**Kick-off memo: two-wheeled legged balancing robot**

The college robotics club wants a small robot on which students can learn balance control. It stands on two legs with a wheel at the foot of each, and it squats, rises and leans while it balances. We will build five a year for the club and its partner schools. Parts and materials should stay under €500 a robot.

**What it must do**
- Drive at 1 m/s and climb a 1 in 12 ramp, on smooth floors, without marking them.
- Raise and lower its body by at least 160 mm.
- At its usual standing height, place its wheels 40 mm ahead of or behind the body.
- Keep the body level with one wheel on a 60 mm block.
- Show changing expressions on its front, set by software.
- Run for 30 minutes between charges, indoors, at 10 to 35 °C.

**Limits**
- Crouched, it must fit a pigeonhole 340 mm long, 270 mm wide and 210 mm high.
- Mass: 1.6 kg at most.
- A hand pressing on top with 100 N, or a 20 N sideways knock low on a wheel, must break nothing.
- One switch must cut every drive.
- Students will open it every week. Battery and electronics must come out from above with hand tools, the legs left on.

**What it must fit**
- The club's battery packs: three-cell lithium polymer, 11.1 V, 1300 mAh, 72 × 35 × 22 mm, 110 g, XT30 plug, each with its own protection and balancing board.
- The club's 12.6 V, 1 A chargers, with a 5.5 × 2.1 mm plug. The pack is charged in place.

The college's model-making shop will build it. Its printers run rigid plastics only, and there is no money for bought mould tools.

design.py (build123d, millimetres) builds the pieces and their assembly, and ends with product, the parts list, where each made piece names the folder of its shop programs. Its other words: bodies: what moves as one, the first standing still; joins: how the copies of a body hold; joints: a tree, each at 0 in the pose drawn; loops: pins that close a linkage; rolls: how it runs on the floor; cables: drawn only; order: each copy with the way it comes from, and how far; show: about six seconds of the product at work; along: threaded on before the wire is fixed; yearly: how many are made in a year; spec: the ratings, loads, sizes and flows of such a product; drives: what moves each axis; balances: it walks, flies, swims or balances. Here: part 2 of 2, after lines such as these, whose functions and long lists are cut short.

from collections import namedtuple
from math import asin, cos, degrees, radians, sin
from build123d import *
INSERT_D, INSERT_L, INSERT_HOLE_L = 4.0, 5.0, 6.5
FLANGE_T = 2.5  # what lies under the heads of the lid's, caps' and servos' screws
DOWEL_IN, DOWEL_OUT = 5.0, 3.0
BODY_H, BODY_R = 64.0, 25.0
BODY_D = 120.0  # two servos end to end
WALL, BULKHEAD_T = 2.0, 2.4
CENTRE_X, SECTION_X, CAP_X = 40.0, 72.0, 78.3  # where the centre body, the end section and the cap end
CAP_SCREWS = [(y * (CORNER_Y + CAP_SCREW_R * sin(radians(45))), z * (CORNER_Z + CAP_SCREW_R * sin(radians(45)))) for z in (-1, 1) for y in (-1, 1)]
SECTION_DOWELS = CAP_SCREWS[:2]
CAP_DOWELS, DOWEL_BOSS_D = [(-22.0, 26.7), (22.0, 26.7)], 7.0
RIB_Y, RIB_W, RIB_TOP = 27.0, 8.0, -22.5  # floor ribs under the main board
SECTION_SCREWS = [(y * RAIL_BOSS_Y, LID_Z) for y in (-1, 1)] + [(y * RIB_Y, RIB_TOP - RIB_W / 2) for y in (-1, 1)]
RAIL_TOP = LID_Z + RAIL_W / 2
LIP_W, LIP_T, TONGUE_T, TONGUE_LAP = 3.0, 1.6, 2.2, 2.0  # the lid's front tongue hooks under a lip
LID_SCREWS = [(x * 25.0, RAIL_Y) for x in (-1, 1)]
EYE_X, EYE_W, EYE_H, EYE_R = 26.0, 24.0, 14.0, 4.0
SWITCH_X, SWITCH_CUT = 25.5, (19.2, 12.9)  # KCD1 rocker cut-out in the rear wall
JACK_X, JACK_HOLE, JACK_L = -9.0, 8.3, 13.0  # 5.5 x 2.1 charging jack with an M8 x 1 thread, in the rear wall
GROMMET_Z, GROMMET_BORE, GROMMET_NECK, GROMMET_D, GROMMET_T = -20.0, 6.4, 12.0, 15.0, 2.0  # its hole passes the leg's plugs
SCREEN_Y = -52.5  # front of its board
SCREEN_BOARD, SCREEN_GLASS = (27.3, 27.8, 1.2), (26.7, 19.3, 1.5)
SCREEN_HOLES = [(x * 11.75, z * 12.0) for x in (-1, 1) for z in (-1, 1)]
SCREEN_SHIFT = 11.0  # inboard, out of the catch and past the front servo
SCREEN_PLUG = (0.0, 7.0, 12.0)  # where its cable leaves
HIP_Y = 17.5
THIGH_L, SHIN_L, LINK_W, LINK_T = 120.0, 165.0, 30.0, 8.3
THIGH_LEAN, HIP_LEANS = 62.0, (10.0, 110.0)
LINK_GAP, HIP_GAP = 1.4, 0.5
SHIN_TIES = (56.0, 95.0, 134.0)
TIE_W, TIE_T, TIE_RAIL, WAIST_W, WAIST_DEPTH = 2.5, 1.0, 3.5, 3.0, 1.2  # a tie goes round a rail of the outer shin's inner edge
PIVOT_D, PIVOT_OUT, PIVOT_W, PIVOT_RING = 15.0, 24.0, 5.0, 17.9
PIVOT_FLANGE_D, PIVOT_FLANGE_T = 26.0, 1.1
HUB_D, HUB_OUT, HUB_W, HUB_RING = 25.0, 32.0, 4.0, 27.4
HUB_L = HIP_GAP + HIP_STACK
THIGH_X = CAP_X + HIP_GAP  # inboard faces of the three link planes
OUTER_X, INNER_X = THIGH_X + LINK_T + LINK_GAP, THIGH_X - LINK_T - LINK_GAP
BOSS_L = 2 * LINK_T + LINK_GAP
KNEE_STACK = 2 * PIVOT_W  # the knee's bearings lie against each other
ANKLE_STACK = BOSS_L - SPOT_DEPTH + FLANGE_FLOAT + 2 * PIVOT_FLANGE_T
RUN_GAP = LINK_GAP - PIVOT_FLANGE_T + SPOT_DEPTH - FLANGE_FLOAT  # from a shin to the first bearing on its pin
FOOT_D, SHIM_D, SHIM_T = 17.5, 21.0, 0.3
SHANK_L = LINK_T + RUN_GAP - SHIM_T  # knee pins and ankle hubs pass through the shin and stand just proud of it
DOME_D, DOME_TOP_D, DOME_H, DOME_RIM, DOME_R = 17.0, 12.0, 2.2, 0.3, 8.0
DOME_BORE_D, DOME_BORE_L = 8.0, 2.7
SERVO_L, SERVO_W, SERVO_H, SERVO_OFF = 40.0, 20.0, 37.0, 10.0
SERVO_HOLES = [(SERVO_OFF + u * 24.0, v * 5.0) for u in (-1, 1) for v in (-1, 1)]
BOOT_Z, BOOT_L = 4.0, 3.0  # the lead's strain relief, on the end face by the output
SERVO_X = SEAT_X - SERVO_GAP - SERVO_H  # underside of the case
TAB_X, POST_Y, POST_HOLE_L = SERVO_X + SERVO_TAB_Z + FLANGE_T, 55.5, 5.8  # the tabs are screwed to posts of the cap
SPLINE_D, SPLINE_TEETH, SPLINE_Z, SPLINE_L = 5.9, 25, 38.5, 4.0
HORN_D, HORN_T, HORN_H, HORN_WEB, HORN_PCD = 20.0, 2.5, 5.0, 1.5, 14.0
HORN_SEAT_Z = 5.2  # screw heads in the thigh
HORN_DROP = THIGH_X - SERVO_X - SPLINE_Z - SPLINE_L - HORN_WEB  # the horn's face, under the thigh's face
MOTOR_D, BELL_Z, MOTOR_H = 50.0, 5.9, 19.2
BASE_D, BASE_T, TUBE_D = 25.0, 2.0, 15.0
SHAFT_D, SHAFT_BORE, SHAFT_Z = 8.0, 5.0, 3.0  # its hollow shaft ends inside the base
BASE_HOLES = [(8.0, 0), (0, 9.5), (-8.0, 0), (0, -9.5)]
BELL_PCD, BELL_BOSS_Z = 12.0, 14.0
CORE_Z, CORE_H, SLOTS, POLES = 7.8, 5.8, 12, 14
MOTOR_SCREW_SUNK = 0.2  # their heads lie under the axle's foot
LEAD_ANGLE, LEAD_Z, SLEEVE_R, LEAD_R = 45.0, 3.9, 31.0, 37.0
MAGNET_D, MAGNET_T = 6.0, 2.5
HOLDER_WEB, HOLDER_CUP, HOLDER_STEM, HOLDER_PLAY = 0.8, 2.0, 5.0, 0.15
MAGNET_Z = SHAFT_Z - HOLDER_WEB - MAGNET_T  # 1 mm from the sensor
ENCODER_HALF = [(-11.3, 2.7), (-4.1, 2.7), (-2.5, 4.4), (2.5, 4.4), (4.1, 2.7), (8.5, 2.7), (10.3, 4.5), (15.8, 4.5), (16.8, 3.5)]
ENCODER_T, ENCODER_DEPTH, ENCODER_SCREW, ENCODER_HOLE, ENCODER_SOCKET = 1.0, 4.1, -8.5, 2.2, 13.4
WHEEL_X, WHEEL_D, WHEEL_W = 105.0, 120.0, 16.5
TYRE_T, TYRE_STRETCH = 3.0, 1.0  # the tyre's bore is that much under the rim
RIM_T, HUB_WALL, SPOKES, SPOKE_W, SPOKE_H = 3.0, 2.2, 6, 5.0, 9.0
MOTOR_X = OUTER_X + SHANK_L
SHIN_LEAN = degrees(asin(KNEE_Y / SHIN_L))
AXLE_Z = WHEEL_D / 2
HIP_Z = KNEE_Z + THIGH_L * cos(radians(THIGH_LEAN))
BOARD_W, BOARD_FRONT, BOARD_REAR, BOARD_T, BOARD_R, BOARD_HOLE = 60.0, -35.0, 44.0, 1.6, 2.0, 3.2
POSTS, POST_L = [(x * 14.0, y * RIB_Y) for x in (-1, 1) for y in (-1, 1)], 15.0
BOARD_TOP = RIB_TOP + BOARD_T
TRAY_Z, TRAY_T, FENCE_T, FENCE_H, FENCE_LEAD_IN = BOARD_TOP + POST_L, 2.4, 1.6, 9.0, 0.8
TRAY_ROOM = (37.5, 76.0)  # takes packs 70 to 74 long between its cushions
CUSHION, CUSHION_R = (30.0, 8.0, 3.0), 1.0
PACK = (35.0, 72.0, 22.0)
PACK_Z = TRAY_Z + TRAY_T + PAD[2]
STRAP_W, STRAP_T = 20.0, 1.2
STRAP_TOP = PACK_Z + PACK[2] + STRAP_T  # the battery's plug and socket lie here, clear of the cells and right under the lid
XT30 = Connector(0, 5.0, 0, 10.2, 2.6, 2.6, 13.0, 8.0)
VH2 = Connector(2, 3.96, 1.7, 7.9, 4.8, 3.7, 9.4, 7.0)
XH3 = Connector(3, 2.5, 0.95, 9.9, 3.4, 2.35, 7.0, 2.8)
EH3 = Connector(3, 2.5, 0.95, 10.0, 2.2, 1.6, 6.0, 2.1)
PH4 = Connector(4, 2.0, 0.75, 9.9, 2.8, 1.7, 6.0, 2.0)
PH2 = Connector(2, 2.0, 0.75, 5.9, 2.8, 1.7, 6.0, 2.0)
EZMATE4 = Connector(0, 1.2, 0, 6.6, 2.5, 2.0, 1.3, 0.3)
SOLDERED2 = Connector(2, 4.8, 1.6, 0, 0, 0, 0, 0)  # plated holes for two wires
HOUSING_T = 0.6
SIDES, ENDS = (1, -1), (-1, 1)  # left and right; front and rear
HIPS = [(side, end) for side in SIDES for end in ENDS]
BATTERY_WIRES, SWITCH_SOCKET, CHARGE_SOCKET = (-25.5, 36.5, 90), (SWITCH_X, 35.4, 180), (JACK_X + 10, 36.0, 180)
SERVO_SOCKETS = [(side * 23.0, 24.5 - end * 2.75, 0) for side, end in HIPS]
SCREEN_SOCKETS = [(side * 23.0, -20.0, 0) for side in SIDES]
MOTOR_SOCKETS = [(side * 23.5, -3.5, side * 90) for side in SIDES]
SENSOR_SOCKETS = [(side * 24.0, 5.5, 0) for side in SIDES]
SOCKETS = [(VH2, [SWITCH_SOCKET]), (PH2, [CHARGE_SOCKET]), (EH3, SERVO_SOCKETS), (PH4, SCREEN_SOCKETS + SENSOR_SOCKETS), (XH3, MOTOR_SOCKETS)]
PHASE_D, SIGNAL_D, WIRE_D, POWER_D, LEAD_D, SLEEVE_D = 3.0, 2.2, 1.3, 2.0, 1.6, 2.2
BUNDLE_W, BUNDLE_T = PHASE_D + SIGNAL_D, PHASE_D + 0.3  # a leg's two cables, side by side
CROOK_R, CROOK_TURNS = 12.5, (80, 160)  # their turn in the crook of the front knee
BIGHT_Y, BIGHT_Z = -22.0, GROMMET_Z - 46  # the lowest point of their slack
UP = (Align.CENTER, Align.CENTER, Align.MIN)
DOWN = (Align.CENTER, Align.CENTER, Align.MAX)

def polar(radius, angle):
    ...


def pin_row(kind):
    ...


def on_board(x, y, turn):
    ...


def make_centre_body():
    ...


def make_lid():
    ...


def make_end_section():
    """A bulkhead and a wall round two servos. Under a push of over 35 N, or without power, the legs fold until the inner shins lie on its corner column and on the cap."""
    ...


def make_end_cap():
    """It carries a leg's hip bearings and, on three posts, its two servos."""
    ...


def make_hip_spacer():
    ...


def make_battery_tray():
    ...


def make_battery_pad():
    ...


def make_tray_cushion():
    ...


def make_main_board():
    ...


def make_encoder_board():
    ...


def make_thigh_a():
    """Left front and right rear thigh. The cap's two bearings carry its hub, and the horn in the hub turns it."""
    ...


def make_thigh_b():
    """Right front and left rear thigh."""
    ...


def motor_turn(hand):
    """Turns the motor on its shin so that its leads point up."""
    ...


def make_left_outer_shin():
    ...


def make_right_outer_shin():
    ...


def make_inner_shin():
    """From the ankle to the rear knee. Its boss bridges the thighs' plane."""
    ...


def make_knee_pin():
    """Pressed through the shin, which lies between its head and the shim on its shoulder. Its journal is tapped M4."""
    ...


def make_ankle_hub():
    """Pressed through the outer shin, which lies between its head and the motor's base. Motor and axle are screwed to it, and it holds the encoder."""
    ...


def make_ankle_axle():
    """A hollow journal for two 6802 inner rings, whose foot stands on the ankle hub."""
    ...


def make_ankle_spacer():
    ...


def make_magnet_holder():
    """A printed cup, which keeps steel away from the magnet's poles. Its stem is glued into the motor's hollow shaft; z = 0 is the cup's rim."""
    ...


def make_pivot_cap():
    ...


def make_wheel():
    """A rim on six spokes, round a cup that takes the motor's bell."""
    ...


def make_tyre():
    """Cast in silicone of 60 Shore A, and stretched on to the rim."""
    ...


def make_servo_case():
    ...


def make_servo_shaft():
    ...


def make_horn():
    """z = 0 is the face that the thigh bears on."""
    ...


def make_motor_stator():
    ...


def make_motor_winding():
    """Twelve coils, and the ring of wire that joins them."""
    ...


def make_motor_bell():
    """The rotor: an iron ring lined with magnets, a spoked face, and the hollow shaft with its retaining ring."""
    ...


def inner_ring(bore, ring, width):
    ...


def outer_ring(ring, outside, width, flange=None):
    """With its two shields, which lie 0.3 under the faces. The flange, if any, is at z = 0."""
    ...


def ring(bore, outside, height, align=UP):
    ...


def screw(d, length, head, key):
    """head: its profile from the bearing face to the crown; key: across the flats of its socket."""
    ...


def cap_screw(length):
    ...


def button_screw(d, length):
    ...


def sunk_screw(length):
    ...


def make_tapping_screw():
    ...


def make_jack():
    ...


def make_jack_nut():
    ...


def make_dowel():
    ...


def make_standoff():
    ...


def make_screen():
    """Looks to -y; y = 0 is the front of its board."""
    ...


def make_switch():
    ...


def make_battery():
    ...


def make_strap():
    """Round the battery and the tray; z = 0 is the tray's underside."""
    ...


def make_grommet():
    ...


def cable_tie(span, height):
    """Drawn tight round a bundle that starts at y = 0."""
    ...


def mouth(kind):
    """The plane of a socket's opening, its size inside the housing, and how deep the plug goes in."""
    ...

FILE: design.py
def plug_section(kind, tight=0.0):
    """A key on one side lets the plug in one way only."""
    plane, size, _ = mouth(kind)
    with BuildSketch(plane) as section:
        Rectangle(size[0] + tight, size[1] + tight)
        with Locations((0, size[1] / 2)):
            Rectangle(2, 2 * HOUSING_T)
    return section.sketch


def socket(kind):
    with BuildPart() as part:
        with Locations((0, (kind.back - kind.front) / 2)):
            Box(kind.width, kind.front + kind.back, kind.height, align=UP)
        extrude(plug_section(kind), -mouth(kind)[2], mode=Mode.SUBTRACT)
        if kind.pins:
            with Locations(*pin_row(kind)):
                Cylinder(kind.hole / 2 - 0.08, 3, align=DOWN)
    return part.part


def plug(kind):
    plane, size, depth = mouth(kind)
    with BuildPart() as part:
        extrude(plug_section(kind, 0.04), -depth)
        with BuildSketch(plane):
            Rectangle(kind.width, size[1] + HOUSING_T)
        extrude(amount=kind.proud)
    return part.part


# ================================================================ places
BODY = Pos(0, 0, HIP_Z)
FLIP = Rot(180, 0, 0)


def lateral(side, x, y, z, heading=(1, 0)):
    """Z points outboard on that side, X along the heading (y, z)."""
    return Location(Plane((side * x, y, z), x_dir=(0, *heading), z_dir=(side, 0, 0)))


def at_end(side):
    return BODY * Rot(0, 0, 90 - 90 * side)


def on_body(x, points):
    return [lateral(side, x, y, HIP_Z + z) for side in SIDES for y, z in points]


def at_servo(side, end):
    return lateral(side, SERVO_X, end * HIP_Y, HIP_Z, (end, 0))


def at_thigh(side, end):
    return lateral(side, THIGH_X, end * HIP_Y, HIP_Z, (end * sin(radians(THIGH_LEAN)), -cos(radians(THIGH_LEAN))))


def at_shin(side, end):
    """The front knee carries the outer shin, the rear knee the inner one."""
    return lateral(side, OUTER_X if end < 0 else INNER_X, 0, AXLE_Z, (end * sin(radians(SHIN_LEAN)), cos(radians(SHIN_LEAN))))


def at_horn(side, end):
    return at_thigh(side, end) * Pos(0, 0, -HORN_DROP)


def at_spline(side, end):
    return at_thigh(side, end) * Pos(0, 0, SERVO_X - THIGH_X)


def at_motor(side):
    return at_shin(side, -1) * Location((0, 0, SHANK_L), (0, 0, motor_turn(-side)))


def at_wheel(side):
    return at_motor(side) * Pos(0, 0, WHEEL_X - MOTOR_X)


def at_encoder(side):
    return at_motor(side) * Location((0, 0, -ENCODER_DEPTH), (0, 0, LEAD_ANGLE))


def at_encoder_socket(side):
    return at_encoder(side) * Location((ENCODER_SOCKET, 0, ENCODER_T), (0, 0, 90))


def at_pin(side, end, along):
    """On the shin's face toward the thighs' plane, with Z pointing into that plane."""
    return at_shin(side, end) * (Pos(along, 0, 0) * FLIP if end < 0 else Pos(along, 0, LINK_T))


def at_socket(place):
    return BODY * Pos(0, 0, BOARD_TOP) * on_board(*place)


def at_screen(side):
    return BODY * Pos(side * EYE_X, SCREEN_Y, 0)


def on_circle(place, diameter, z):
    return [place * Pos(*polar(diameter / 2, 90 * k), z) for k in range(4)]


AT_SWITCH, AT_JACK = (BODY * Location((x, BODY_D / 2, 0), (-90, 0, 0)) for x in (SWITCH_X, JACK_X))
AT_PIGTAIL = BODY * lateral(1, -(XT30.height + XT30.proud) / 2, 0, STRAP_TOP + XT30.front)
CUSHIONS = [BODY * Location((0, end * TRAY_ROOM[1] / 2, TRAY_Z + TRAY_T + CUSHION[1] / 2), (end * 90, 0, 0)) for end in ENDS]
KNEES = [at_pin(side, end, SHIN_L) for side, end in HIPS]
ANKLES = [at_pin(side, -1, 0) for side in SIDES]
PIVOTS = [(knee, KNEE_STACK) for knee in KNEES] + [(ankle, ANKLE_STACK) for ankle in ANKLES]
PIVOT_BEARINGS = [at for pivot, stack in PIVOTS for at in (pivot * Pos(0, 0, RUN_GAP), pivot * Pos(0, 0, RUN_GAP + stack) * FLIP)]
PIVOT_CAPS = [pivot * Pos(0, 0, RUN_GAP + stack) for pivot, stack in PIVOTS]
HIP_BEARINGS = [at_thigh(*hip) * Pos(0, 0, z) for hip in HIPS for z in (-HUB_L, -HIP_GAP - HUB_W)]
SERVO_FIXINGS = [at_servo(*hip) * Pos(u, v, TAB_X - SERVO_X) * FLIP for hip in HIPS for u, v in SERVO_HOLES]
SECTION_FIXINGS, CAP_FIXINGS = on_body(CENTRE_X, SECTION_SCREWS), on_body(SECTION_X, CAP_SCREWS)
LID_FIXINGS = [BODY * Pos(x, y, RAIL_TOP) for x, y in LID_SCREWS]
POST_FIXINGS = [BODY * Pos(x, y, RIB_TOP) for x, y in POSTS]
RELIEFS = [at_end(side) * Location((SECTION_X - GROMMET_T - TIE_W / 2, 0, GROMMET_Z - BUNDLE_W / 2), (90, 0, 0)) for side in SIDES]
TIES = [at_shin(side, -1) * Pos(u, -side * (LINK_W / 2 + BUNDLE_T), LINK_T / 2) * Rot(90 - 90 * side, 0, 0) for side in SIDES for u in SHIN_TIES]

if __name__ == "__main__":
    end_section, end_cap, thigh_a, thigh_b = make_end_section(), make_end_cap(), make_thigh_a(), make_thigh_b()
    inner_shin, wheel, tyre, encoder_board = make_inner_shin(), make_wheel(), make_tyre(), make_encoder_board()
    knee_pin, ankle_axle, ankle_spacer, pivot_cap = make_knee_pin(), make_ankle_axle(), make_ankle_spacer(), make_pivot_cap()
    servo_case, servo_shaft, horn, screen = make_servo_case(), make_servo_shaft(), make_horn(), make_screen()
    stator, winding, bell, magnet = make_motor_stator(), make_motor_winding(), make_motor_bell(), ring(0, MAGNET_D, MAGNET_T)
    pivot_inner, pivot_outer = inner_ring(PIVOT_D, PIVOT_RING, PIVOT_W), outer_ring(PIVOT_RING, PIVOT_OUT, PIVOT_W, PIVOT_FLANGE_D)
    hip_inner, hip_outer = inner_ring(HUB_D, HUB_RING, HUB_W), outer_ring(HUB_RING, HUB_OUT, HUB_W)
    shim, insert, dowel, standoff = ring(PIVOT_D + 0.1, SHIM_D, SHIM_T), ring(3, INSERT_D, INSERT_L, DOWN), make_dowel(), make_standoff()
    grommet, tapping_screw = make_grommet(), make_tapping_screw()
    link_tie, relief_tie = cable_tie(TIE_RAIL + BUNDLE_T, LINK_T - 2 * WAIST_DEPTH), cable_tie(BUNDLE_W, BUNDLE_T)
    m3x8, button_m3x6, button_m3x12, m4x12 = cap_screw(8), button_screw(3, 6), button_screw(3, 12), button_screw(4, 12)
    sunk_m3x6, sunk_m3x10, sunk_m3x14 = sunk_screw(6), sunk_screw(10), sunk_screw(14)
    pan_m2x4 = screw(2, 4, [(1, 0), (2, 0), (2, 0.9), (1.3, 1.6)], 1.3)
    ankle_hub, magnet_holder, hip_spacer, cushion = make_ankle_hub(), make_magnet_holder(), make_hip_spacer(), make_tray_cushion()
    sockets, plugs = ({kind: part(kind) for kind in (*dict(SOCKETS), EZMATE4, XT30)} for part in (socket, plug))
    under_head = Pos(0, 0, FLANGE_T)

    assembly = Compound(children=[
        BODY * make_centre_body(),  # Centre body-1
        BODY * make_lid(),  # Lid-1
        *[at_end(side) * end_section for side in SIDES],  # End section
        *[at_end(side) * end_cap for side in SIDES],  # End cap
        *[at * insert for at in POST_FIXINGS + LID_FIXINGS + SECTION_FIXINGS],  # Body insert
        *[at * insert for at in SERVO_FIXINGS],  # Servo insert
        *[at * insert for at in CAP_FIXINGS],  # Cap insert
        *[at * dowel for at in on_body(CENTRE_X - DOWEL_IN, SECTION_DOWELS)],  # Section dowel
        *[at * dowel for at in on_body(SECTION_X - DOWEL_IN, CAP_DOWELS)],  # Cap dowel
        *[at * Pos(0, 0, BULKHEAD_T) * m3x8 for at in SECTION_FIXINGS],  # Section screw
        *[at * under_head * m3x8 for at in CAP_FIXINGS],  # Cap screw
        *[at * under_head * m3x8 for at in LID_FIXINGS],  # Lid screw
        *[at * grommet for at in on_body(SECTION_X, [(0, GROMMET_Z)])],  # Grommet

        *[at_screen(side) * screen for side in SIDES],  # Eye screen
        *[at_screen(side) * Location((x, SCREEN_BOARD[2], z), (-90, 0, 0)) * tapping_screw for side in SIDES for x, z in SCREEN_HOLES if side * x < 0],  # Screen screw
        AT_SWITCH * make_switch(),  # Main switch-1
        AT_JACK * make_jack(),  # Charging jack-1
        AT_JACK * Pos(0, 0, -WALL) * FLIP * make_jack_nut(),  # Jack nut-1
        BODY * Pos(0, 0, RIB_TOP) * make_main_board(),  # Main board-1
        AT_PIGTAIL * sockets[XT30],  # Battery socket-1
        AT_PIGTAIL * plugs[XT30],  # Battery plug-1
        at_socket(SWITCH_SOCKET) * sockets[VH2],  # Switch socket-1
        at_socket(SWITCH_SOCKET) * plugs[VH2],  # Switch plug-1
        at_socket(CHARGE_SOCKET) * sockets[PH2],  # Charge socket-1
        at_socket(CHARGE_SOCKET) * plugs[PH2],  # Charge plug-1
        *[at_socket(place) * sockets[EH3] for place in SERVO_SOCKETS],  # Servo socket
        *[at_socket(place) * plugs[EH3] for place in SERVO_SOCKETS],  # Servo plug
        *[at_socket(place) * sockets[PH4] for place in SCREEN_SOCKETS],  # Screen socket
        *[at_socket(place) * plugs[PH4] for place in SCREEN_SOCKETS],  # Screen plug
        *[at_socket(place) * sockets[XH3] for place in MOTOR_SOCKETS],  # Phase socket
        *[at_socket(place) * plugs[XH3] for place in MOTOR_SOCKETS],  # Phase plug
        *[at_socket(place) * sockets[PH4] for place in SENSOR_SOCKETS],  # Signal socket
        *[at_socket(place) * plugs[PH4] for place in SENSOR_SOCKETS],  # Signal plug
        *[at * Pos(0, 0, BOARD_T) * standoff for at in POST_FIXINGS],  # Standoff
        BODY * Pos(0, 0, TRAY_Z) * make_battery_tray(),  # Battery tray-1
        *[BODY * Pos(x, y, TRAY_Z + TRAY_T) * sunk_m3x6 for x, y in POSTS],  # Tray screw
        BODY * Pos(0, 0, TRAY_Z + TRAY_T) * make_battery_pad(),  # Battery pad-1
        *[at * cushion for at in CUSHIONS],  # Tray cushion
        BODY * Pos(0, 0, PACK_Z) * make_battery(),  # Battery-1
        BODY * Pos(0, 0, TRAY_Z) * make_strap(),  # Battery strap-1

        *[at_servo(*hip) * servo_case for hip in HIPS],  # Servo case
        *[at_spline(*hip) * servo_shaft for hip in HIPS],  # Servo output
        *[at * under_head * m3x8 for at in SERVO_FIXINGS],  # Servo screw
        *[at_horn(*hip) * horn for hip in HIPS],  # Horn
        *[at_horn(*hip) * button_m3x6 for hip in HIPS],  # Horn screw
        *[at * hip_outer for at in HIP_BEARINGS],  # Hip bearing outer ring
        *[at * hip_inner for at in HIP_BEARINGS],  # Hip bearing inner ring
        *[at * Pos(0, 0, HUB_W) * hip_spacer for at in HIP_BEARINGS[::2]],  # Hip spacer
        *[at_thigh(side, -side) * thigh_a for side in SIDES],  # Thigh A
        *[at_thigh(side, side) * thigh_b for side in SIDES],  # Thigh B
        *[at * button_m3x12 for hip in HIPS for at in on_circle(at_thigh(*hip), HORN_PCD, HORN_SEAT_Z)],  # Thigh screw

        at_shin(1, -1) * make_left_outer_shin(),  # Left outer shin-1
        at_shin(-1, -1) * make_right_outer_shin(),  # Right outer shin-1
        *[at_shin(side, 1) * inner_shin for side in SIDES],  # Inner shin
        *[at * pivot_outer for at in PIVOT_BEARINGS],  # Pivot bearing outer ring
        *[at * pivot_inner for at in PIVOT_BEARINGS],  # Pivot bearing inner ring
        *[at * pivot_cap for at in PIVOT_CAPS],  # Pivot cap
        *[at * Pos(0, 0, DOME_H - DOME_BORE_L) * m4x12 for at in PIVOT_CAPS[:len(KNEES)]],  # Knee screw
        *[at * Pos(0, 0, -LINK_T) * knee_pin for at in KNEES],  # Knee pin
        *[at * Pos(0, 0, RUN_GAP - SHIM_T) * shim for at in KNEES],  # Knee shim
        *[at_motor(side) * Pos(0, 0, -SHANK_L) * ankle_hub for side in SIDES],  # Ankle hub
        *[at * ankle_axle for at in ANKLES],  # Ankle axle
        *[at * Pos(0, 0, RUN_GAP + PIVOT_W) * ankle_spacer for at in ANKLES],  # Ankle spacer
        *[at * Pos(0, 0, DOME_H - DOME_BORE_L) * m4x12 for at in PIVOT_CAPS[len(KNEES):]],  # Ankle screw
        *[at * link_tie for at in TIES],  # Cable tie
        *[at * relief_tie for at in RELIEFS],  # Relief tie

        *[at_encoder(side) * encoder_board for side in SIDES],  # Encoder board
        *[at_encoder(side) * Pos(ENCODER_SCREW, 0, ENCODER_T) * pan_m2x4 for side in SIDES],  # Encoder screw
        *[at_encoder_socket(side) * sockets[EZMATE4] for side in SIDES],  # Encoder socket
        *[at_encoder_socket(side) * plugs[EZMATE4] for side in SIDES],  # Encoder plug
        *[at_motor(side) * stator for side in SIDES],  # Motor stator
        *[at_motor(side) * winding for side in SIDES],  # Motor winding
        *[at_motor(side) * bell for side in SIDES],  # Motor rotor
        *[at_motor(side) * Pos(0, 0, MAGNET_Z) * magnet for side in SIDES],  # Encoder magnet
        *[at_motor(side) * Pos(0, 0, SHAFT_Z - HOLDER_WEB - HOLDER_CUP) * magnet_holder for side in SIDES],  # Magnet holder
        *[at_motor(side) * Pos(u, v, MOTOR_SCREW_SUNK - SHANK_L) * FLIP * sunk_m3x14 for side in SIDES for u, v in BASE_HOLES],  # Motor screw
        *[at_wheel(side) * wheel for side in SIDES],  # Wheel
        *[at_wheel(side) * tyre for side in SIDES],  # Tyre
        *[at * sunk_m3x10 for side in SIDES for at in on_circle(at_wheel(side), BELL_PCD, WHEEL_W)],  # Wheel screw
    ])

# ================================================================ product
SIDE_NAME, END_NAME = {1: "left", -1: "right"}, {-1: "front", 1: "rear"}
THIGHS = dict(zip(HIPS, ["Thigh A-1", "Thigh B-1", "Thigh B-2", "Thigh A-2"]))
SHINS = dict(zip(HIPS, ["Left outer shin-1", "Inner shin-1", "Right outer shin-1", "Inner shin-2"]))
ABOVE, BEHIND = [0, 0, 1], [0, 1, 0]


def batch(piece, index, size=1, first=1):
    """The copies of a piece that belong to the index-th side, hip or pivot."""
    return [f"{piece}-{first + index * size + k}" for k in range(size)]


def one(piece, index):
    return batch(piece, index)[0]


def hip_name(side, end):
    return f"{SIDE_NAME[side]} {END_NAME[end]}"


def thigh_body(side, end):
    return f"{hip_name(side, end)} thigh"


def shin_body(side, end):
    return f"{SIDE_NAME[side]} {'outer' if end < 0 else 'inner'} shin"


def wheel_body(side):
    return f"{SIDE_NAME[side]} wheel"


def point(place, *local):
    return [round(v, 3) for v in (place * Pos(*local)).position]


def way(place, *local):
    return [round(v, 4) for v in ((place * Pos(*local)).position - place.position).normalized()]


def put(copies, direction=None, travel=None, **more):
    return {"put": [copies] if isinstance(copies, str) else copies, **({"from": direction, "travel": travel} if direction else {}), **more}


def across(sign):
    return [sign, 0, 0]


def bearing(name, number):
    return [f"{name} bearing outer ring-{number}", f"{name} bearing inner ring-{number}"]


def made(folder, material, finish):
    return {"folder": folder, "material": material, "finish": finish}


def printed(folder):
    return made(folder, "PETG", "#1d1d1f plastic")


def bought(name, material, finish, grams, **more):
    return {"bought": name, "material": material, "finish": finish, "grams": grams, **more}


def m3(start, end, male=False):
    return {"male": male, "d": 3, "pitch": 0.5, "from": list(start), "to": list(end)}


def connector(title, name, grams, colour="white plastic"):
    return {f"{title} socket": bought(f"{name} board socket", "PA6", colour, grams), f"{title} plug": bought(f"{name} keyed cable plug", "PA6", colour, grams)}


SERVO = "standard metal gear servo 40 x 20, tab holes 48 x 10, 25T spline, 180 degrees of travel, 6 V 2.3 A, 20 kg cm"
MOTOR = "5010 brushless gimbal motor 12N14P, 90 KV, 5.6 ohm, 11.1 V 2 A, with its bearings and hollow shaft"
PIVOT_BEARING, HIP_BEARING = "flanged ball bearing F6802ZZ 15 x 24 x 5", "thin ball bearing 6705ZZ 25 x 32 x 4"
CONNECTORS = {"Charge": 1, "Switch": 1, "Servo": 4, "Screen": 2, "Phase": 2, "Signal": 2}

pieces = {
    "Centre body": printed("centre_body"), "Lid": printed("lid"), "End section": printed("end_section"), "End cap": printed("end_cap"),
    "Battery tray": printed("battery_tray"), "Thigh A": printed("thigh_a"), "Thigh B": printed("thigh_b"),
    "Left outer shin": printed("left_outer_shin"), "Right outer shin": printed("right_outer_shin"), "Inner shin": printed("inner_shin"), "Wheel": printed("wheel"),
    "Hip spacer": printed("hip_spacer"),
    "Tyre": made("tyre", "silicone", "black rubber"),
    "Battery pad": made("battery_pad", "foam", "dark grey foam"),
    "Tray cushion": made("tray_cushion", "foam", "dark grey foam"),
    "Knee pin": made("knee_pin", "aluminium 6061-T6", "aluminium"),
    "Ankle axle": made("ankle_axle", "aluminium 6061-T6", "aluminium"),
    "Ankle spacer": made("ankle_spacer", "aluminium 6061-T6", "aluminium"),
    "Ankle hub": made("ankle_hub", "aluminium 6061-T6", "aluminium"),
    "Magnet holder": printed("magnet_holder"),
    "Pivot cap": made("pivot_cap", "aluminium 6061-T6", "#202022 anodised"),
    "Main board": made("main_board", "FR4", "green plastic"),
    "Encoder board": made("encoder_board", "FR4", "green plastic"),

    "Servo case": bought(SERVO, "PA6-GF30", "#2a2a2e plastic", 55),
    "Servo output": bought(SERVO, "stainless steel 304", "steel", 3, threads=[m3((0, 0, SPLINE_Z + SPLINE_L), (0, 0, SPLINE_Z + SPLINE_L - 6))]),
    "Horn": bought("25T disc servo horn, 20 mm", "aluminium 6061-T6", "aluminium", 2.1,
                   threads=[m3((*polar(HORN_PCD / 2, 90 * k), 0), (*polar(HORN_PCD / 2, 90 * k), -HORN_T)) for k in range(4)]),
    "Motor stator": bought(MOTOR, "aluminium 6061-T6", "aluminium", 29, threads=[m3((u, v, 0), (u, v, BASE_T)) for u, v in BASE_HOLES]),
    "Motor winding": bought(MOTOR, "copper", "copper", 15),
    "Motor rotor": bought(MOTOR, "mild steel S235", "#202022 paint", 38,
                          threads=[m3((*polar(BELL_PCD / 2, 90 * k), MOTOR_H), (*polar(BELL_PCD / 2, 90 * k), BELL_BOSS_Z)) for k in range(4)]),
    "Encoder magnet": {"bought": "MAGNET 6x2.5"},  # magnetised across its diameter
    "Pivot bearing outer ring": bought(PIVOT_BEARING, "bearing steel 100Cr6", "stainless steel", 4.9),
    "Pivot bearing inner ring": bought(PIVOT_BEARING, "bearing steel 100Cr6", "stainless steel", 2.7),
    "Hip bearing outer ring": bought(HIP_BEARING, "bearing steel 100Cr6", "stainless steel", 4.2),
    "Hip bearing inner ring": bought(HIP_BEARING, "bearing steel 100Cr6", "stainless steel", 2.8),
    "Knee shim": bought("shim washer DIN 988 15 x 21 x 0.3", "mild steel S235", "steel", 0.4),
    "Eye screen": bought("0.96 inch OLED display module SSD1306, 128 x 64, I2C, 3.3 V 20 mA", "glass", "#14b8ac plastic", 3.5),
    "Main switch": {"bought": "SWITCH rocker", "finish": "black plastic"},
    "Charging jack": {"bought": "JACK 5.5x2.1"}, "Jack nut": {"bought": "ISO4035 M8x1"},
    "Battery": bought("3S lithium polymer battery 11.1 V 1300 mAh, with 15 A protection and balancing board and thermistor", "PVC", "#35507a plastic", 110),
    "Battery strap": bought("hook and loop battery strap 20 x 200", "fabric", "black fabric", 3, flexible=True),
    "Standoff": bought("hexagon standoff M3 x 15, male to female", "brass C360", "brass", 2.6,
                       threads=[m3((0, 0, 0), (0, 0, -6), male=True), m3((0, 0, POST_L), (0, 0, POST_L - 6))]),
    "Grommet": bought("rubber grommet 6.4 x 12 x 2", "rubber EPDM", "black rubber", 0.9),  # it is slit, to go round the cables
    # a relief tie grips the cables behind each grommet, and takes any pull off their plugs
    **{name: bought("cable tie 2.5 x 100", "PA6", "black plastic", 0.2, flexible=True) for name in ("Cable tie", "Relief tie")},
    **{f"Battery {half}": bought(f"XT30U 15 A keyed cable {half}", "PA6", "yellow plastic", 0.9) for half in ("socket", "plug")},
    **connector("Switch", "JST VH 2-pin 10 A", 0.6), **connector("Charge", "JST PH 2-pin 2 A", 0.1),
    **connector("Servo", "JST EH 3-pin 3 A", 0.2), **connector("Screen", "JST PH 4-pin 2 A", 0.2),
    **connector("Phase", "JST XH 3-pin 3 A", 0.3), **connector("Signal", "JST PH 4-pin 2 A", 0.2),
    **connector("Encoder", "Pico-EZmate 4-pin", 0.05),
    **{name: {"bought": "INSERT M3x5"} for name in ("Body insert", "Servo insert", "Cap insert")},
    **{name: {"bought": "ISO2338 3x8"} for name in ("Section dowel", "Cap dowel")},
    **{name: {"bought": "ISO4762 M3x8", "finish": "stainless steel"} for name in ("Section screw", "Cap screw", "Lid screw", "Servo screw")},
    "Screen screw": {"bought": "TAPPING 2.2x6.5"}, "Encoder screw": {"bought": "ISO7045 M2x4"},
    # screws into horns, servos, motors, knee pins and ankle hubs have a nylon locking patch
    "Horn screw": {"bought": "ISO7380 M3x6"}, "Thigh screw": {"bought": "ISO7380 M3x12", "finish": "stainless steel"},
    "Motor screw": {"bought": "ISO10642 M3x14", "finish": "stainless steel"},
    "Tray screw": {"bought": "ISO10642 M3x6"}, "Wheel screw": {"bought": "ISO10642 M3x10"},
    **{name: {"bought": "ISO7380 M4x12", "finish": "blackened steel"} for name in ("Knee screw", "Ankle screw")},
}

# ---------------------------------------------------------------- what moves, and what holds together
bodies, joints, loops, drives = {"body": ["Centre body-1"]}, [], [], []
joins = [  # inserts are melted in, plugs hold by their detents, and the strap closes on its hooks
    *[[insert, "Centre body-1", "press"] for insert in batch("Body insert", 0, 14)],
    *[[dowel, "Centre body-1", "glue"] for dowel in batch("Section dowel", 0, 4)],
    *[[one(f"{name} socket", k), "Main board-1", "solder"] for name, count in CONNECTORS.items() for k in range(count)],
    *[[one(f"{name} plug", k), one(f"{name} socket", k), "press"] for name, count in {**CONNECTORS, "Encoder": 2, "Battery": 1}.items() for k in range(count)],
    ["Main switch-1", "Centre body-1", "snap"], ["Battery socket-1", "Battery strap-1", "rests"],
    *[[foam, "Battery tray-1", "glue"] for foam in ("Battery pad-1", *batch("Tray cushion", 0, 2))],
    ["Battery strap-1", "Battery tray-1", "tie"], ["Battery strap-1", "Battery-1", "tie"],
]
for h, (side, end) in enumerate(HIPS):
    name, thigh, shin = hip_name(side, end), THIGHS[side, end], SHINS[side, end]
    bodies[thigh_body(side, end)] = [thigh, *[one(piece, h) for piece in ("Servo output", "Horn", "Horn screw")], *batch("Hip bearing inner ring", h, 2),
                                     *batch("Thigh screw", h, 4), *batch("Pivot bearing outer ring", h, 2)]
    bodies[shin_body(side, end)] = [shin, *[one(piece, h) for piece in ("Knee pin", "Knee shim", "Knee screw", "Pivot cap")], *batch("Pivot bearing inner ring", h, 2)]
    # the controller also keeps a leg's two leans to 180 degrees together, short of where the inner shin meets the body
    joints += [  # a hip turns positive as its knee rises
        {"name": f"{name} hip", "type": "hinge", "on": "body", "moves": thigh_body(side, end), "at": point(at_horn(side, end), 0, 0, 0), "axis": across(end),
         "range": [lean - THIGH_LEAN for lean in HIP_LEANS]},
        {"name": f"{name} knee", "type": "hinge", "on": thigh_body(side, end), "moves": shin_body(side, end), "at": point(at_thigh(side, end), THIGH_L, 0, LINK_T / 2), "axis": across(end)},
    ]
    # 20 kg cm at stall, of which a third may last
    drives.append({"joint": f"{name} hip", "by": [one("Servo case", h), one("Servo output", h)], "rated": 0.65, "peak": 1.96, "speed": 375, "brake": False})
    joins += [[one("Horn", h), one("Servo output", h), "press"], [one("Knee pin", h), shin, "press"],
              *[[ring_, one("End cap", SIDES.index(side)), "press"] for ring_ in batch("Hip bearing outer ring", h, 2)],
              *[[ring_, thigh, "press"] for ring_ in (*batch("Hip bearing inner ring", h, 2), *batch("Pivot bearing outer ring", h, 2))]]

for s, side in enumerate(SIDES):
    ankle, front, rear = len(KNEES) + s, (side, -1), (side, 1)
    shin_ties = batch("Cable tie", s, len(SHIN_TIES))
    bodies[shin_body(*front)] += [*[one(piece, s) for piece in ("Ankle axle", "Ankle spacer", "Ankle screw", "Ankle hub", "Encoder board", "Encoder screw", "Encoder socket", "Encoder plug", "Motor stator", "Motor winding")],
                                  one("Pivot cap", ankle), *batch("Pivot bearing inner ring", ankle, 2), *batch("Motor screw", s, 4), *shin_ties]
    bodies[shin_body(*rear)] += batch("Pivot bearing outer ring", ankle, 2)
    bodies[wheel_body(side)] = [*[one(piece, s) for piece in ("Wheel", "Tyre", "Motor rotor", "Magnet holder", "Encoder magnet")], *batch("Wheel screw", s, 4)]
    joints.append({"name": wheel_body(side), "type": "hinge", "on": shin_body(*front), "moves": wheel_body(side), "at": point(at_motor(side), 0, 0, CORE_Z), "axis": across(1)})
    loops.append({"between": [shin_body(*front), shin_body(*rear)], "at": point(at_shin(*rear), 0, 0, BOSS_L / 2), "axis": across(1)})
    # 0.092 N m an ampere: 0.87 A lasting, at which it loses 4 W, and 2 A at the full 11.1 V for a second; 960 degrees a second are 1 m/s
    drives.append({"joint": wheel_body(side), "by": [one("Motor stator", s), one("Motor rotor", s)], "rated": 0.08, "peak": 0.18, "speed": 960, "brake": False})
    joins += [*[[insert, one("End section", s), "press"] for insert in batch("Cap insert", s, 4)],
              *[[insert, one("End cap", s), "press"] for insert in batch("Servo insert", s, 8)],
              *[[dowel, one("End section", s), "glue"] for dowel in batch("Cap dowel", s, 2)],
              *[[ring_, SHINS[rear], "press"] for ring_ in batch("Pivot bearing outer ring", ankle, 2)],
              *[[tie, SHINS[front], "tie"] for tie in shin_ties],
              [one("Grommet", s), one("End cap", s), "snap"], [one("Encoder socket", s), one("Encoder board", s), "solder"],
              [one("Ankle hub", s), SHINS[front], "press"], [one("Tyre", s), one("Wheel", s), "press"],
              [one("Magnet holder", s), one("Motor rotor", s), "glue"], [one("Encoder magnet", s), one("Magnet holder", s), "glue"]]

# ---------------------------------------------------------------- order of assembly
order = [
    put("Centre body-1"),
    put(batch("Body insert", 0, 6), ABOVE, 60),
    *[put(batch("Body insert", s, 4, 7) + batch("Section dowel", s, 2), across(side), 12) for s, side in enumerate(SIDES)],
    put(["Main switch-1", "Charging jack-1"], BEHIND, 25),
    put("Jack nut-1", path=[[0, -JACK_L, 0], [0, -15, 0], [0, 0, 45]]),
]

for s, side in enumerate(SIDES):
    out, inward, ankle, label = across(side), across(-side), len(KNEES) + s, SIDE_NAME[side]
    front, rear = HIPS.index((side, -1)), HIPS.index((side, 1))
    leg = [put(one("End cap", s)), put(batch("Servo insert", s, 8), inward, 10)]
    for h in (front, rear):
        pin_way, name = side * HIPS[h][1], hip_name(*HIPS[h])
        order += [
            {"group": f"{name} thigh", "steps": [put(THIGHS[HIPS[h]]), put(bearing("Pivot", 2 * h + 2), across(pin_way), 12), put(bearing("Pivot", 2 * h + 1), across(-pin_way), 12)]},
            {"group": f"{name} servo", "steps": [put([one("Servo case", h), one("Servo output", h)]), put(one("Horn", h), out, 10), put(one("Horn screw", h), out, 10)]},
        ]
        leg += [put(bearing("Hip", 2 * h + 1), out, 15), put(one("Hip spacer", h), out, 15), put(bearing("Hip", 2 * h + 2), out, 8),
                put(f"@{name} thigh", out, 15), put(f"@{name} servo", inward, 20), put(batch("Thigh screw", h, 4), out, 20)]
    leg += [  # each servo hangs true on its horn before its tabs are screwed down, from the open side
        put(batch("Servo screw", s, 8), inward, 40),
        put(f"@{shin_body(side, 1)}", inward, 25),
        put(one("Pivot cap", rear), out, 10),
        put(one("Knee screw", rear), out, 20),
        put(f"@{shin_body(side, -1)}", out, 30),  # the axle enters 10 before the knee pin does
        put([one("Pivot cap", front), one("Pivot cap", ankle)], inward, 10),
        put([one("Knee screw", front), one("Ankle screw", s)], inward, 20),
        put(batch("Cable tie", s, len(SHIN_TIES)), in_place="tied"),
        put(one("Grommet", s), out, 10),
        put(f"@{label} tyred wheel", out, 18),
        put(batch("Wheel screw", s, 4), out, 15),
    ]
    order += [
        {"group": shin_body(side, 1), "steps": [
            put(SHINS[side, 1]), put(bearing("Pivot", 2 * ankle + 2), inward, 10), put(one("Ankle spacer", s), out, 20), put(bearing("Pivot", 2 * ankle + 1), out, 10),
            put(one("Knee pin", rear), inward, 20), put(one("Knee shim", rear), out, 12)]},
        {"group": f"{label} encoder", "steps": [put(one("Encoder board", s)), put(one("Encoder socket", s), out, 5), put(one("Encoder plug", s), out, 5)]},
        {"group": f"{label} motor", "steps": [put([one(f"Motor {part}", s) for part in ("stator", "winding", "rotor")]), put(one("Magnet holder", s), inward, 10), put(one("Encoder magnet", s), inward, 8)]},
        {"group": f"{label} tyred wheel", "steps": [put(one("Wheel", s)), put(one("Tyre", s), inward, 20)]},
        {"group": shin_body(side, -1), "steps": [
            put(SHINS[side, -1]), put(one("Ankle hub", s), inward, 12), put(one("Knee pin", front), out, 20), put(f"@{label} encoder", out, 8), put(one("Encoder screw", s), out, 10),
            put(f"@{label} motor", out, 8), put(batch("Motor screw", s, 4), inward, 32), put([one("Ankle axle", s), one("Knee shim", front)], inward, 18)]},
        {"group": f"{label} leg", "steps": leg},
        {"group": f"{label} section", "steps": [put(one("End section", s)), put([*batch("Cap insert", s, 4), *batch("Cap dowel", s, 2)], out, 25)]},
        put(f"@{label} section", out, 12),
        put(batch("Section screw", s, 4), out, 45),
        put(f"@{label} leg", out, 50),  # its four plugs go ahead of it, through the bulkhead's window
        put(one("Relief tie", s), in_place="tied"),  # tied on at the bench, it comes in with the leg
        put(batch("Cap screw", s, 4), out, 25),
    ]
order += [  # screens, board, plugs and battery go in and out through the lid's opening
    *[put(one("Eye screen", s), path=[[-side * SCREEN_SHIFT, 0, 0], [0, 25, 0], [0, 0, 45]]) for s, side in enumerate(SIDES)],
    put(batch("Screen screw", 0, 4), BEHIND, 15),  # with an offset driver
    {"group": "controller", "steps": [put("Main board-1"), put([copy for name, count in CONNECTORS.items() for copy in batch(f"{name} socket", 0, count)], ABOVE, 10)]},
    put("@controller", path=[[0, 0, 2], [0, -(BOARD_FRONT + BOARD_REAR) / 2, 0], [0, 0, 58]]),
    put(batch("Standoff", 0, 4), ABOVE, 55),
    put([copy for name, count in CONNECTORS.items() for copy in batch(f"{name} plug", 0, count)], ABOVE, 55),
    {"group": "tray", "steps": [put("Battery tray-1"), put(["Battery pad-1", *batch("Tray cushion", 0, 2)], ABOVE, 15)]},
    put("@tray", ABOVE, 35),
    put(batch("Tray screw", 0, 4), ABOVE, 35),
    put("Battery-1", ABOVE, 40),
    put("Battery strap-1", in_place="tied"),
    put("Battery socket-1", ABOVE, 15),
    put("Battery plug-1", path=[[10, 0, 0], [0, 0, 15]]),
    put("Lid-1", path=[[0, -TONGUE_LAP - 0.4, 0], [0, 0, 20]]),
    put(batch("Lid screw", 0, 2), ABOVE, 15),
]


def stop(body, place, at, heading):
    return [body, point(place, *at), way(place, *heading)]


def into_plug(kind, place, offset=0.0):
    return stop("body", at_socket(place) * Location(mouth(kind)[0]), (offset, 0, kind.proud), (0, 0, -1))


def inside(at, heading):
    return stop("body", BODY, at, heading)


def cable(d, colour, through):
    return {"d": d, "finish": f"{colour} rubber", "through": through}


def leg_run(side, lane):
    """Tied along the outer shin's inner edge, the cables turn back in the crook of the knee, behind the links, and hang in a bight that rises between the thighs
    to the grommet. That way is nearly as long in every stance. lane: outboard of the links' middle."""
    shin, on_shin = at_shin(side, -1), shin_body(side, -1)
    edge, middle = LINK_W / 2 + PHASE_D / 2 + 0.15, LINK_T / 2 + lane
    crook = [(polar(CROOK_R, turn - 90), polar(1, turn)) for turn in CROOK_TURNS]
    return [
        *[stop(on_shin, shin, (u, -side * edge, middle), (1, 0, 0)) for u in SHIN_TIES],
        *[stop(on_shin, shin, (SHIN_TIES[-1] + u, -side * (edge + CROOK_R + v), middle), (along, -side * off, 0)) for (u, v), (along, off) in crook],
        inside((side * (THIGH_X + middle), BIGHT_Y, BIGHT_Z), BEHIND),
        inside((side * (THIGH_X + middle), 0, GROMMET_Z - 15), ABOVE),
        *[inside((side * x, 0, GROMMET_Z + lane), across(-side)) for x in (SECTION_X + GROMMET_T, SECTION_X - 3 * GROMMET_T)],
    ]


# Rails: battery 11.1 V, 9.5 A at the peak, through the 10 A fuse and the main switch, which is the stop and cuts every drive;
#   two 6 V 5 A converters, one for each leg's two servos (2.3 A each at stall); 3.3 V 2 A for the logic, screens and encoders.
# Charging: a 12.6 V 1 A charger on the rear jack, through a 2 A fuse to the battery's side of the switch; the pack's own board balances and guards its cells.
# Hip servos: a PWM pin of the ESP32-S3 each, on three-core 22 AWG leads; their potentiometers are inside them.
#   The controller reads each leg's current at a shunt, and switches the converters off when a hip stalls; they stay off until it runs.
#   Even if the controller hangs, a comparator with a 5 s filter cuts a leg's converter at 2 A, and a latch keeps it off until the main switch is used.
# Wheel motors: each has a bridge of six 30 V MOSFETs on the battery rail, under a DRV8320H gate driver (with dead time, and a trip at 7 A), by three 24 AWG leads and the phase cable.
#   The controller reads each bridge's shunt, and a comparator holds its mean current to 0.45 A (5 W) even if the controller hangs. No brakes, no fan.
# Wheel encoders: MT6701, each on an I2C bus of its own, by the shielded four-core signal cable. The inertial sensor is on the main board, alone on SPI.
# Eye screens: a third I2C bus, run in software, by four-core leads; each screen has its own address. Their sockets and the encoders' have one pin-out: SDA, SCL, ground, 3.3 V.
cables = []
for s, side in enumerate(SIDES):
    on_shin, leads = shin_body(side, -1), at_motor(side) * Location((0, 0, LEAD_Z), (0, 0, LEAD_ANGLE))
    jacket_end = inside((side * (CENTRE_X + 2), -3, -14), (-side, 0, 0.5))  # the phase cable's three cores go on alone
    for k, colour in ((-1, "red"), (0, "black"), (1, "yellow")):
        cables += [cable(SLEEVE_D, "black", [stop(on_shin, leads, (r, k * SLEEVE_D, 0), (1, 0, 0)) for r in (TUBE_D / 2, SLEEVE_R)]),
                   cable(LEAD_D, colour, [stop(on_shin, leads, (r, k * SLEEVE_D, 0), (1, 0, 0)) for r in (TUBE_D / 2, LEAD_R)]),
                   cable(WIRE_D, colour, [jacket_end, inside((side * 28.5, MOTOR_SOCKETS[s][1] + side * k * XH3.pitch, -6.6), across(-side)), into_plug(XH3, MOTOR_SOCKETS[s], k * XH3.pitch)])]
    cables += [
        cable(PHASE_D, "black", [stop(on_shin, leads, (LEAD_R, 0, 0), (1, 0.5 * side, -0.6)), *leg_run(side, SIGNAL_D / 2), jacket_end]),
        cable(SIGNAL_D, "dark grey", [stop(on_shin, at_encoder(side), (ENCODER_HALF[-1][0] - 1, 0, ENCODER_T + SIGNAL_D / 2), (1, 0, 0)),
                                      stop(on_shin, at_shin(side, -1), (34, -side * (LINK_W / 2 + 3), LINK_T / 2 - 0.5), (1, 0, -0.2)),
                                      *leg_run(side, -PHASE_D / 2), inside((side * (CENTRE_X + 2), 3, -14), (-side, 0, 0.8)),
                                      inside((side * 31, 5, -6), across(-side)), into_plug(PH4, SENSOR_SOCKETS[s])]),
        cable(SIGNAL_D, "dark grey", [stop("body", at_screen(side), SCREEN_PLUG, BEHIND), into_plug(PH4, SCREEN_SOCKETS[s])]),
    ]
for (side, end), place in zip(HIPS, SERVO_SOCKETS):  # a servo's lead turns inboard between the two cases, and runs back beside the tray
    for pin, colour in ((-1, "brown"), (0, "red"), (1, "orange")):
        z = pin * WIRE_D
        cables.append(cable(WIRE_D, colour, [
            inside((side * (SERVO_X + BOOT_Z), end * (HIP_Y + SERVO_OFF - SERVO_L / 2 - BOOT_L), z), (0, -end, 0)), inside((side * SERVO_X, end * WIRE_D / 2, z), across(-side)),
            inside((side * (24 + end), 8, z), BEHIND), inside((side * (24 + end), place[1] - 8, z), BEHIND), into_plug(EH3, place, pin * EH3.pitch)]))
for k, (pole, colour) in enumerate(((-1, "black"), (1, "red"))):
    pin, turn_z = pole * XT30.pitch / 2, PACK_Z + PACK[2]
    cables += [
        cable(POWER_D, colour, [inside((PACK[0] / 2, PACK[1] / 2 - 5 - pole * POWER_D / 2, turn_z - 7), across(1)), inside((PACK[0] / 2 + 8, STRAP_W / 2, turn_z - 1 + pole), (0, -1, 0.4)),
                                stop("body", AT_PIGTAIL, (pin, 0, XT30.height + XT30.proud), (0, 0, -1))]),
        cable(POWER_D, colour, [stop("body", AT_PIGTAIL, (pin, 0, 0), (0, 0, -1)), inside((BATTERY_WIRES[0], BATTERY_WIRES[1] - 12 + pin, turn_z - 5), (0, 1, -0.7)),
                                stop("body", at_socket(BATTERY_WIRES), (*pin_row(SOLDERED2)[k], 0), (0, 0, -1))]),
        cable(POWER_D, "red", [inside((SWITCH_X - 3.5 * pole, BODY_D / 2 - 12.2, 2.4), ABOVE), inside((SWITCH_X - 2.7 * pole, BODY_D / 2 - 18.3, 9), [0, -1, 0]),
                               into_plug(VH2, SWITCH_SOCKET, pole * VH2.pitch / 2)]),
        cable(WIRE_D, colour, [stop("body", AT_JACK, (-1.5 * pole, 0, -JACK_L), (0, 0, -1)), inside((JACK_X + 3 - pole, BODY_D / 2 - JACK_L - 4.5, -5), (0.6, -0.2, -1)),
                               into_plug(PH2, CHARGE_SOCKET, pole * PH2.pitch / 2)]),
    ]


def stance(left, right):
    """Hip angles: each leg's two hips open together."""
    return {f"{hip_name(side, end)} hip": left if side > 0 else right for side, end in HIPS}


product = {
    "name": "Two-wheeled legged balancing robot",
    "yearly": 5,
    "balances": True,
    "pieces": pieces, "bodies": bodies, "joins": joins, "joints": joints, "loops": loops, "drives": drives,
    "rolls": {"along": [0, -1, 0], "wheels": [[wheel_body(side), one("Tyre", s)] for s, side in enumerate(SIDES)]},
    "cables": cables,
    "order": order,
    "show": [
        {"move": {**stance(28, 28), "roll": 120}, "seconds": 1.3},
        {"move": {**stance(-30, -30), "roll": 300}, "seconds": 1.6},
        {"move": stance(8, -8), "seconds": 0.9},
        {"move": stance(-8, 8), "seconds": 0.9},
        {"move": {**stance(0, 0), "roll": 0}, "seconds": 1.6},
    ],
    "spec": {
        "grams": 1300,
        "size": [2 * (WHEEL_X + WHEEL_W), None, 257], "volts": 11.1,
        "loads": [  # a stalled servo, a knock on a wheel from the side, and a hand on the lid
            {"joint": "left front hip", "newton_metres": 1.96},
            {"on": "Wheel-1", "newtons": 20, "way": across(-1), "at": [WHEEL_X + WHEEL_W, 0, TYRE_T + RIM_T / 2]},
            {"on": "Lid-1", "newtons": 100, "way": [0, 0, -1], "at": point(BODY, 0, 0, BODY_H / 2)},
        ],
    },
}
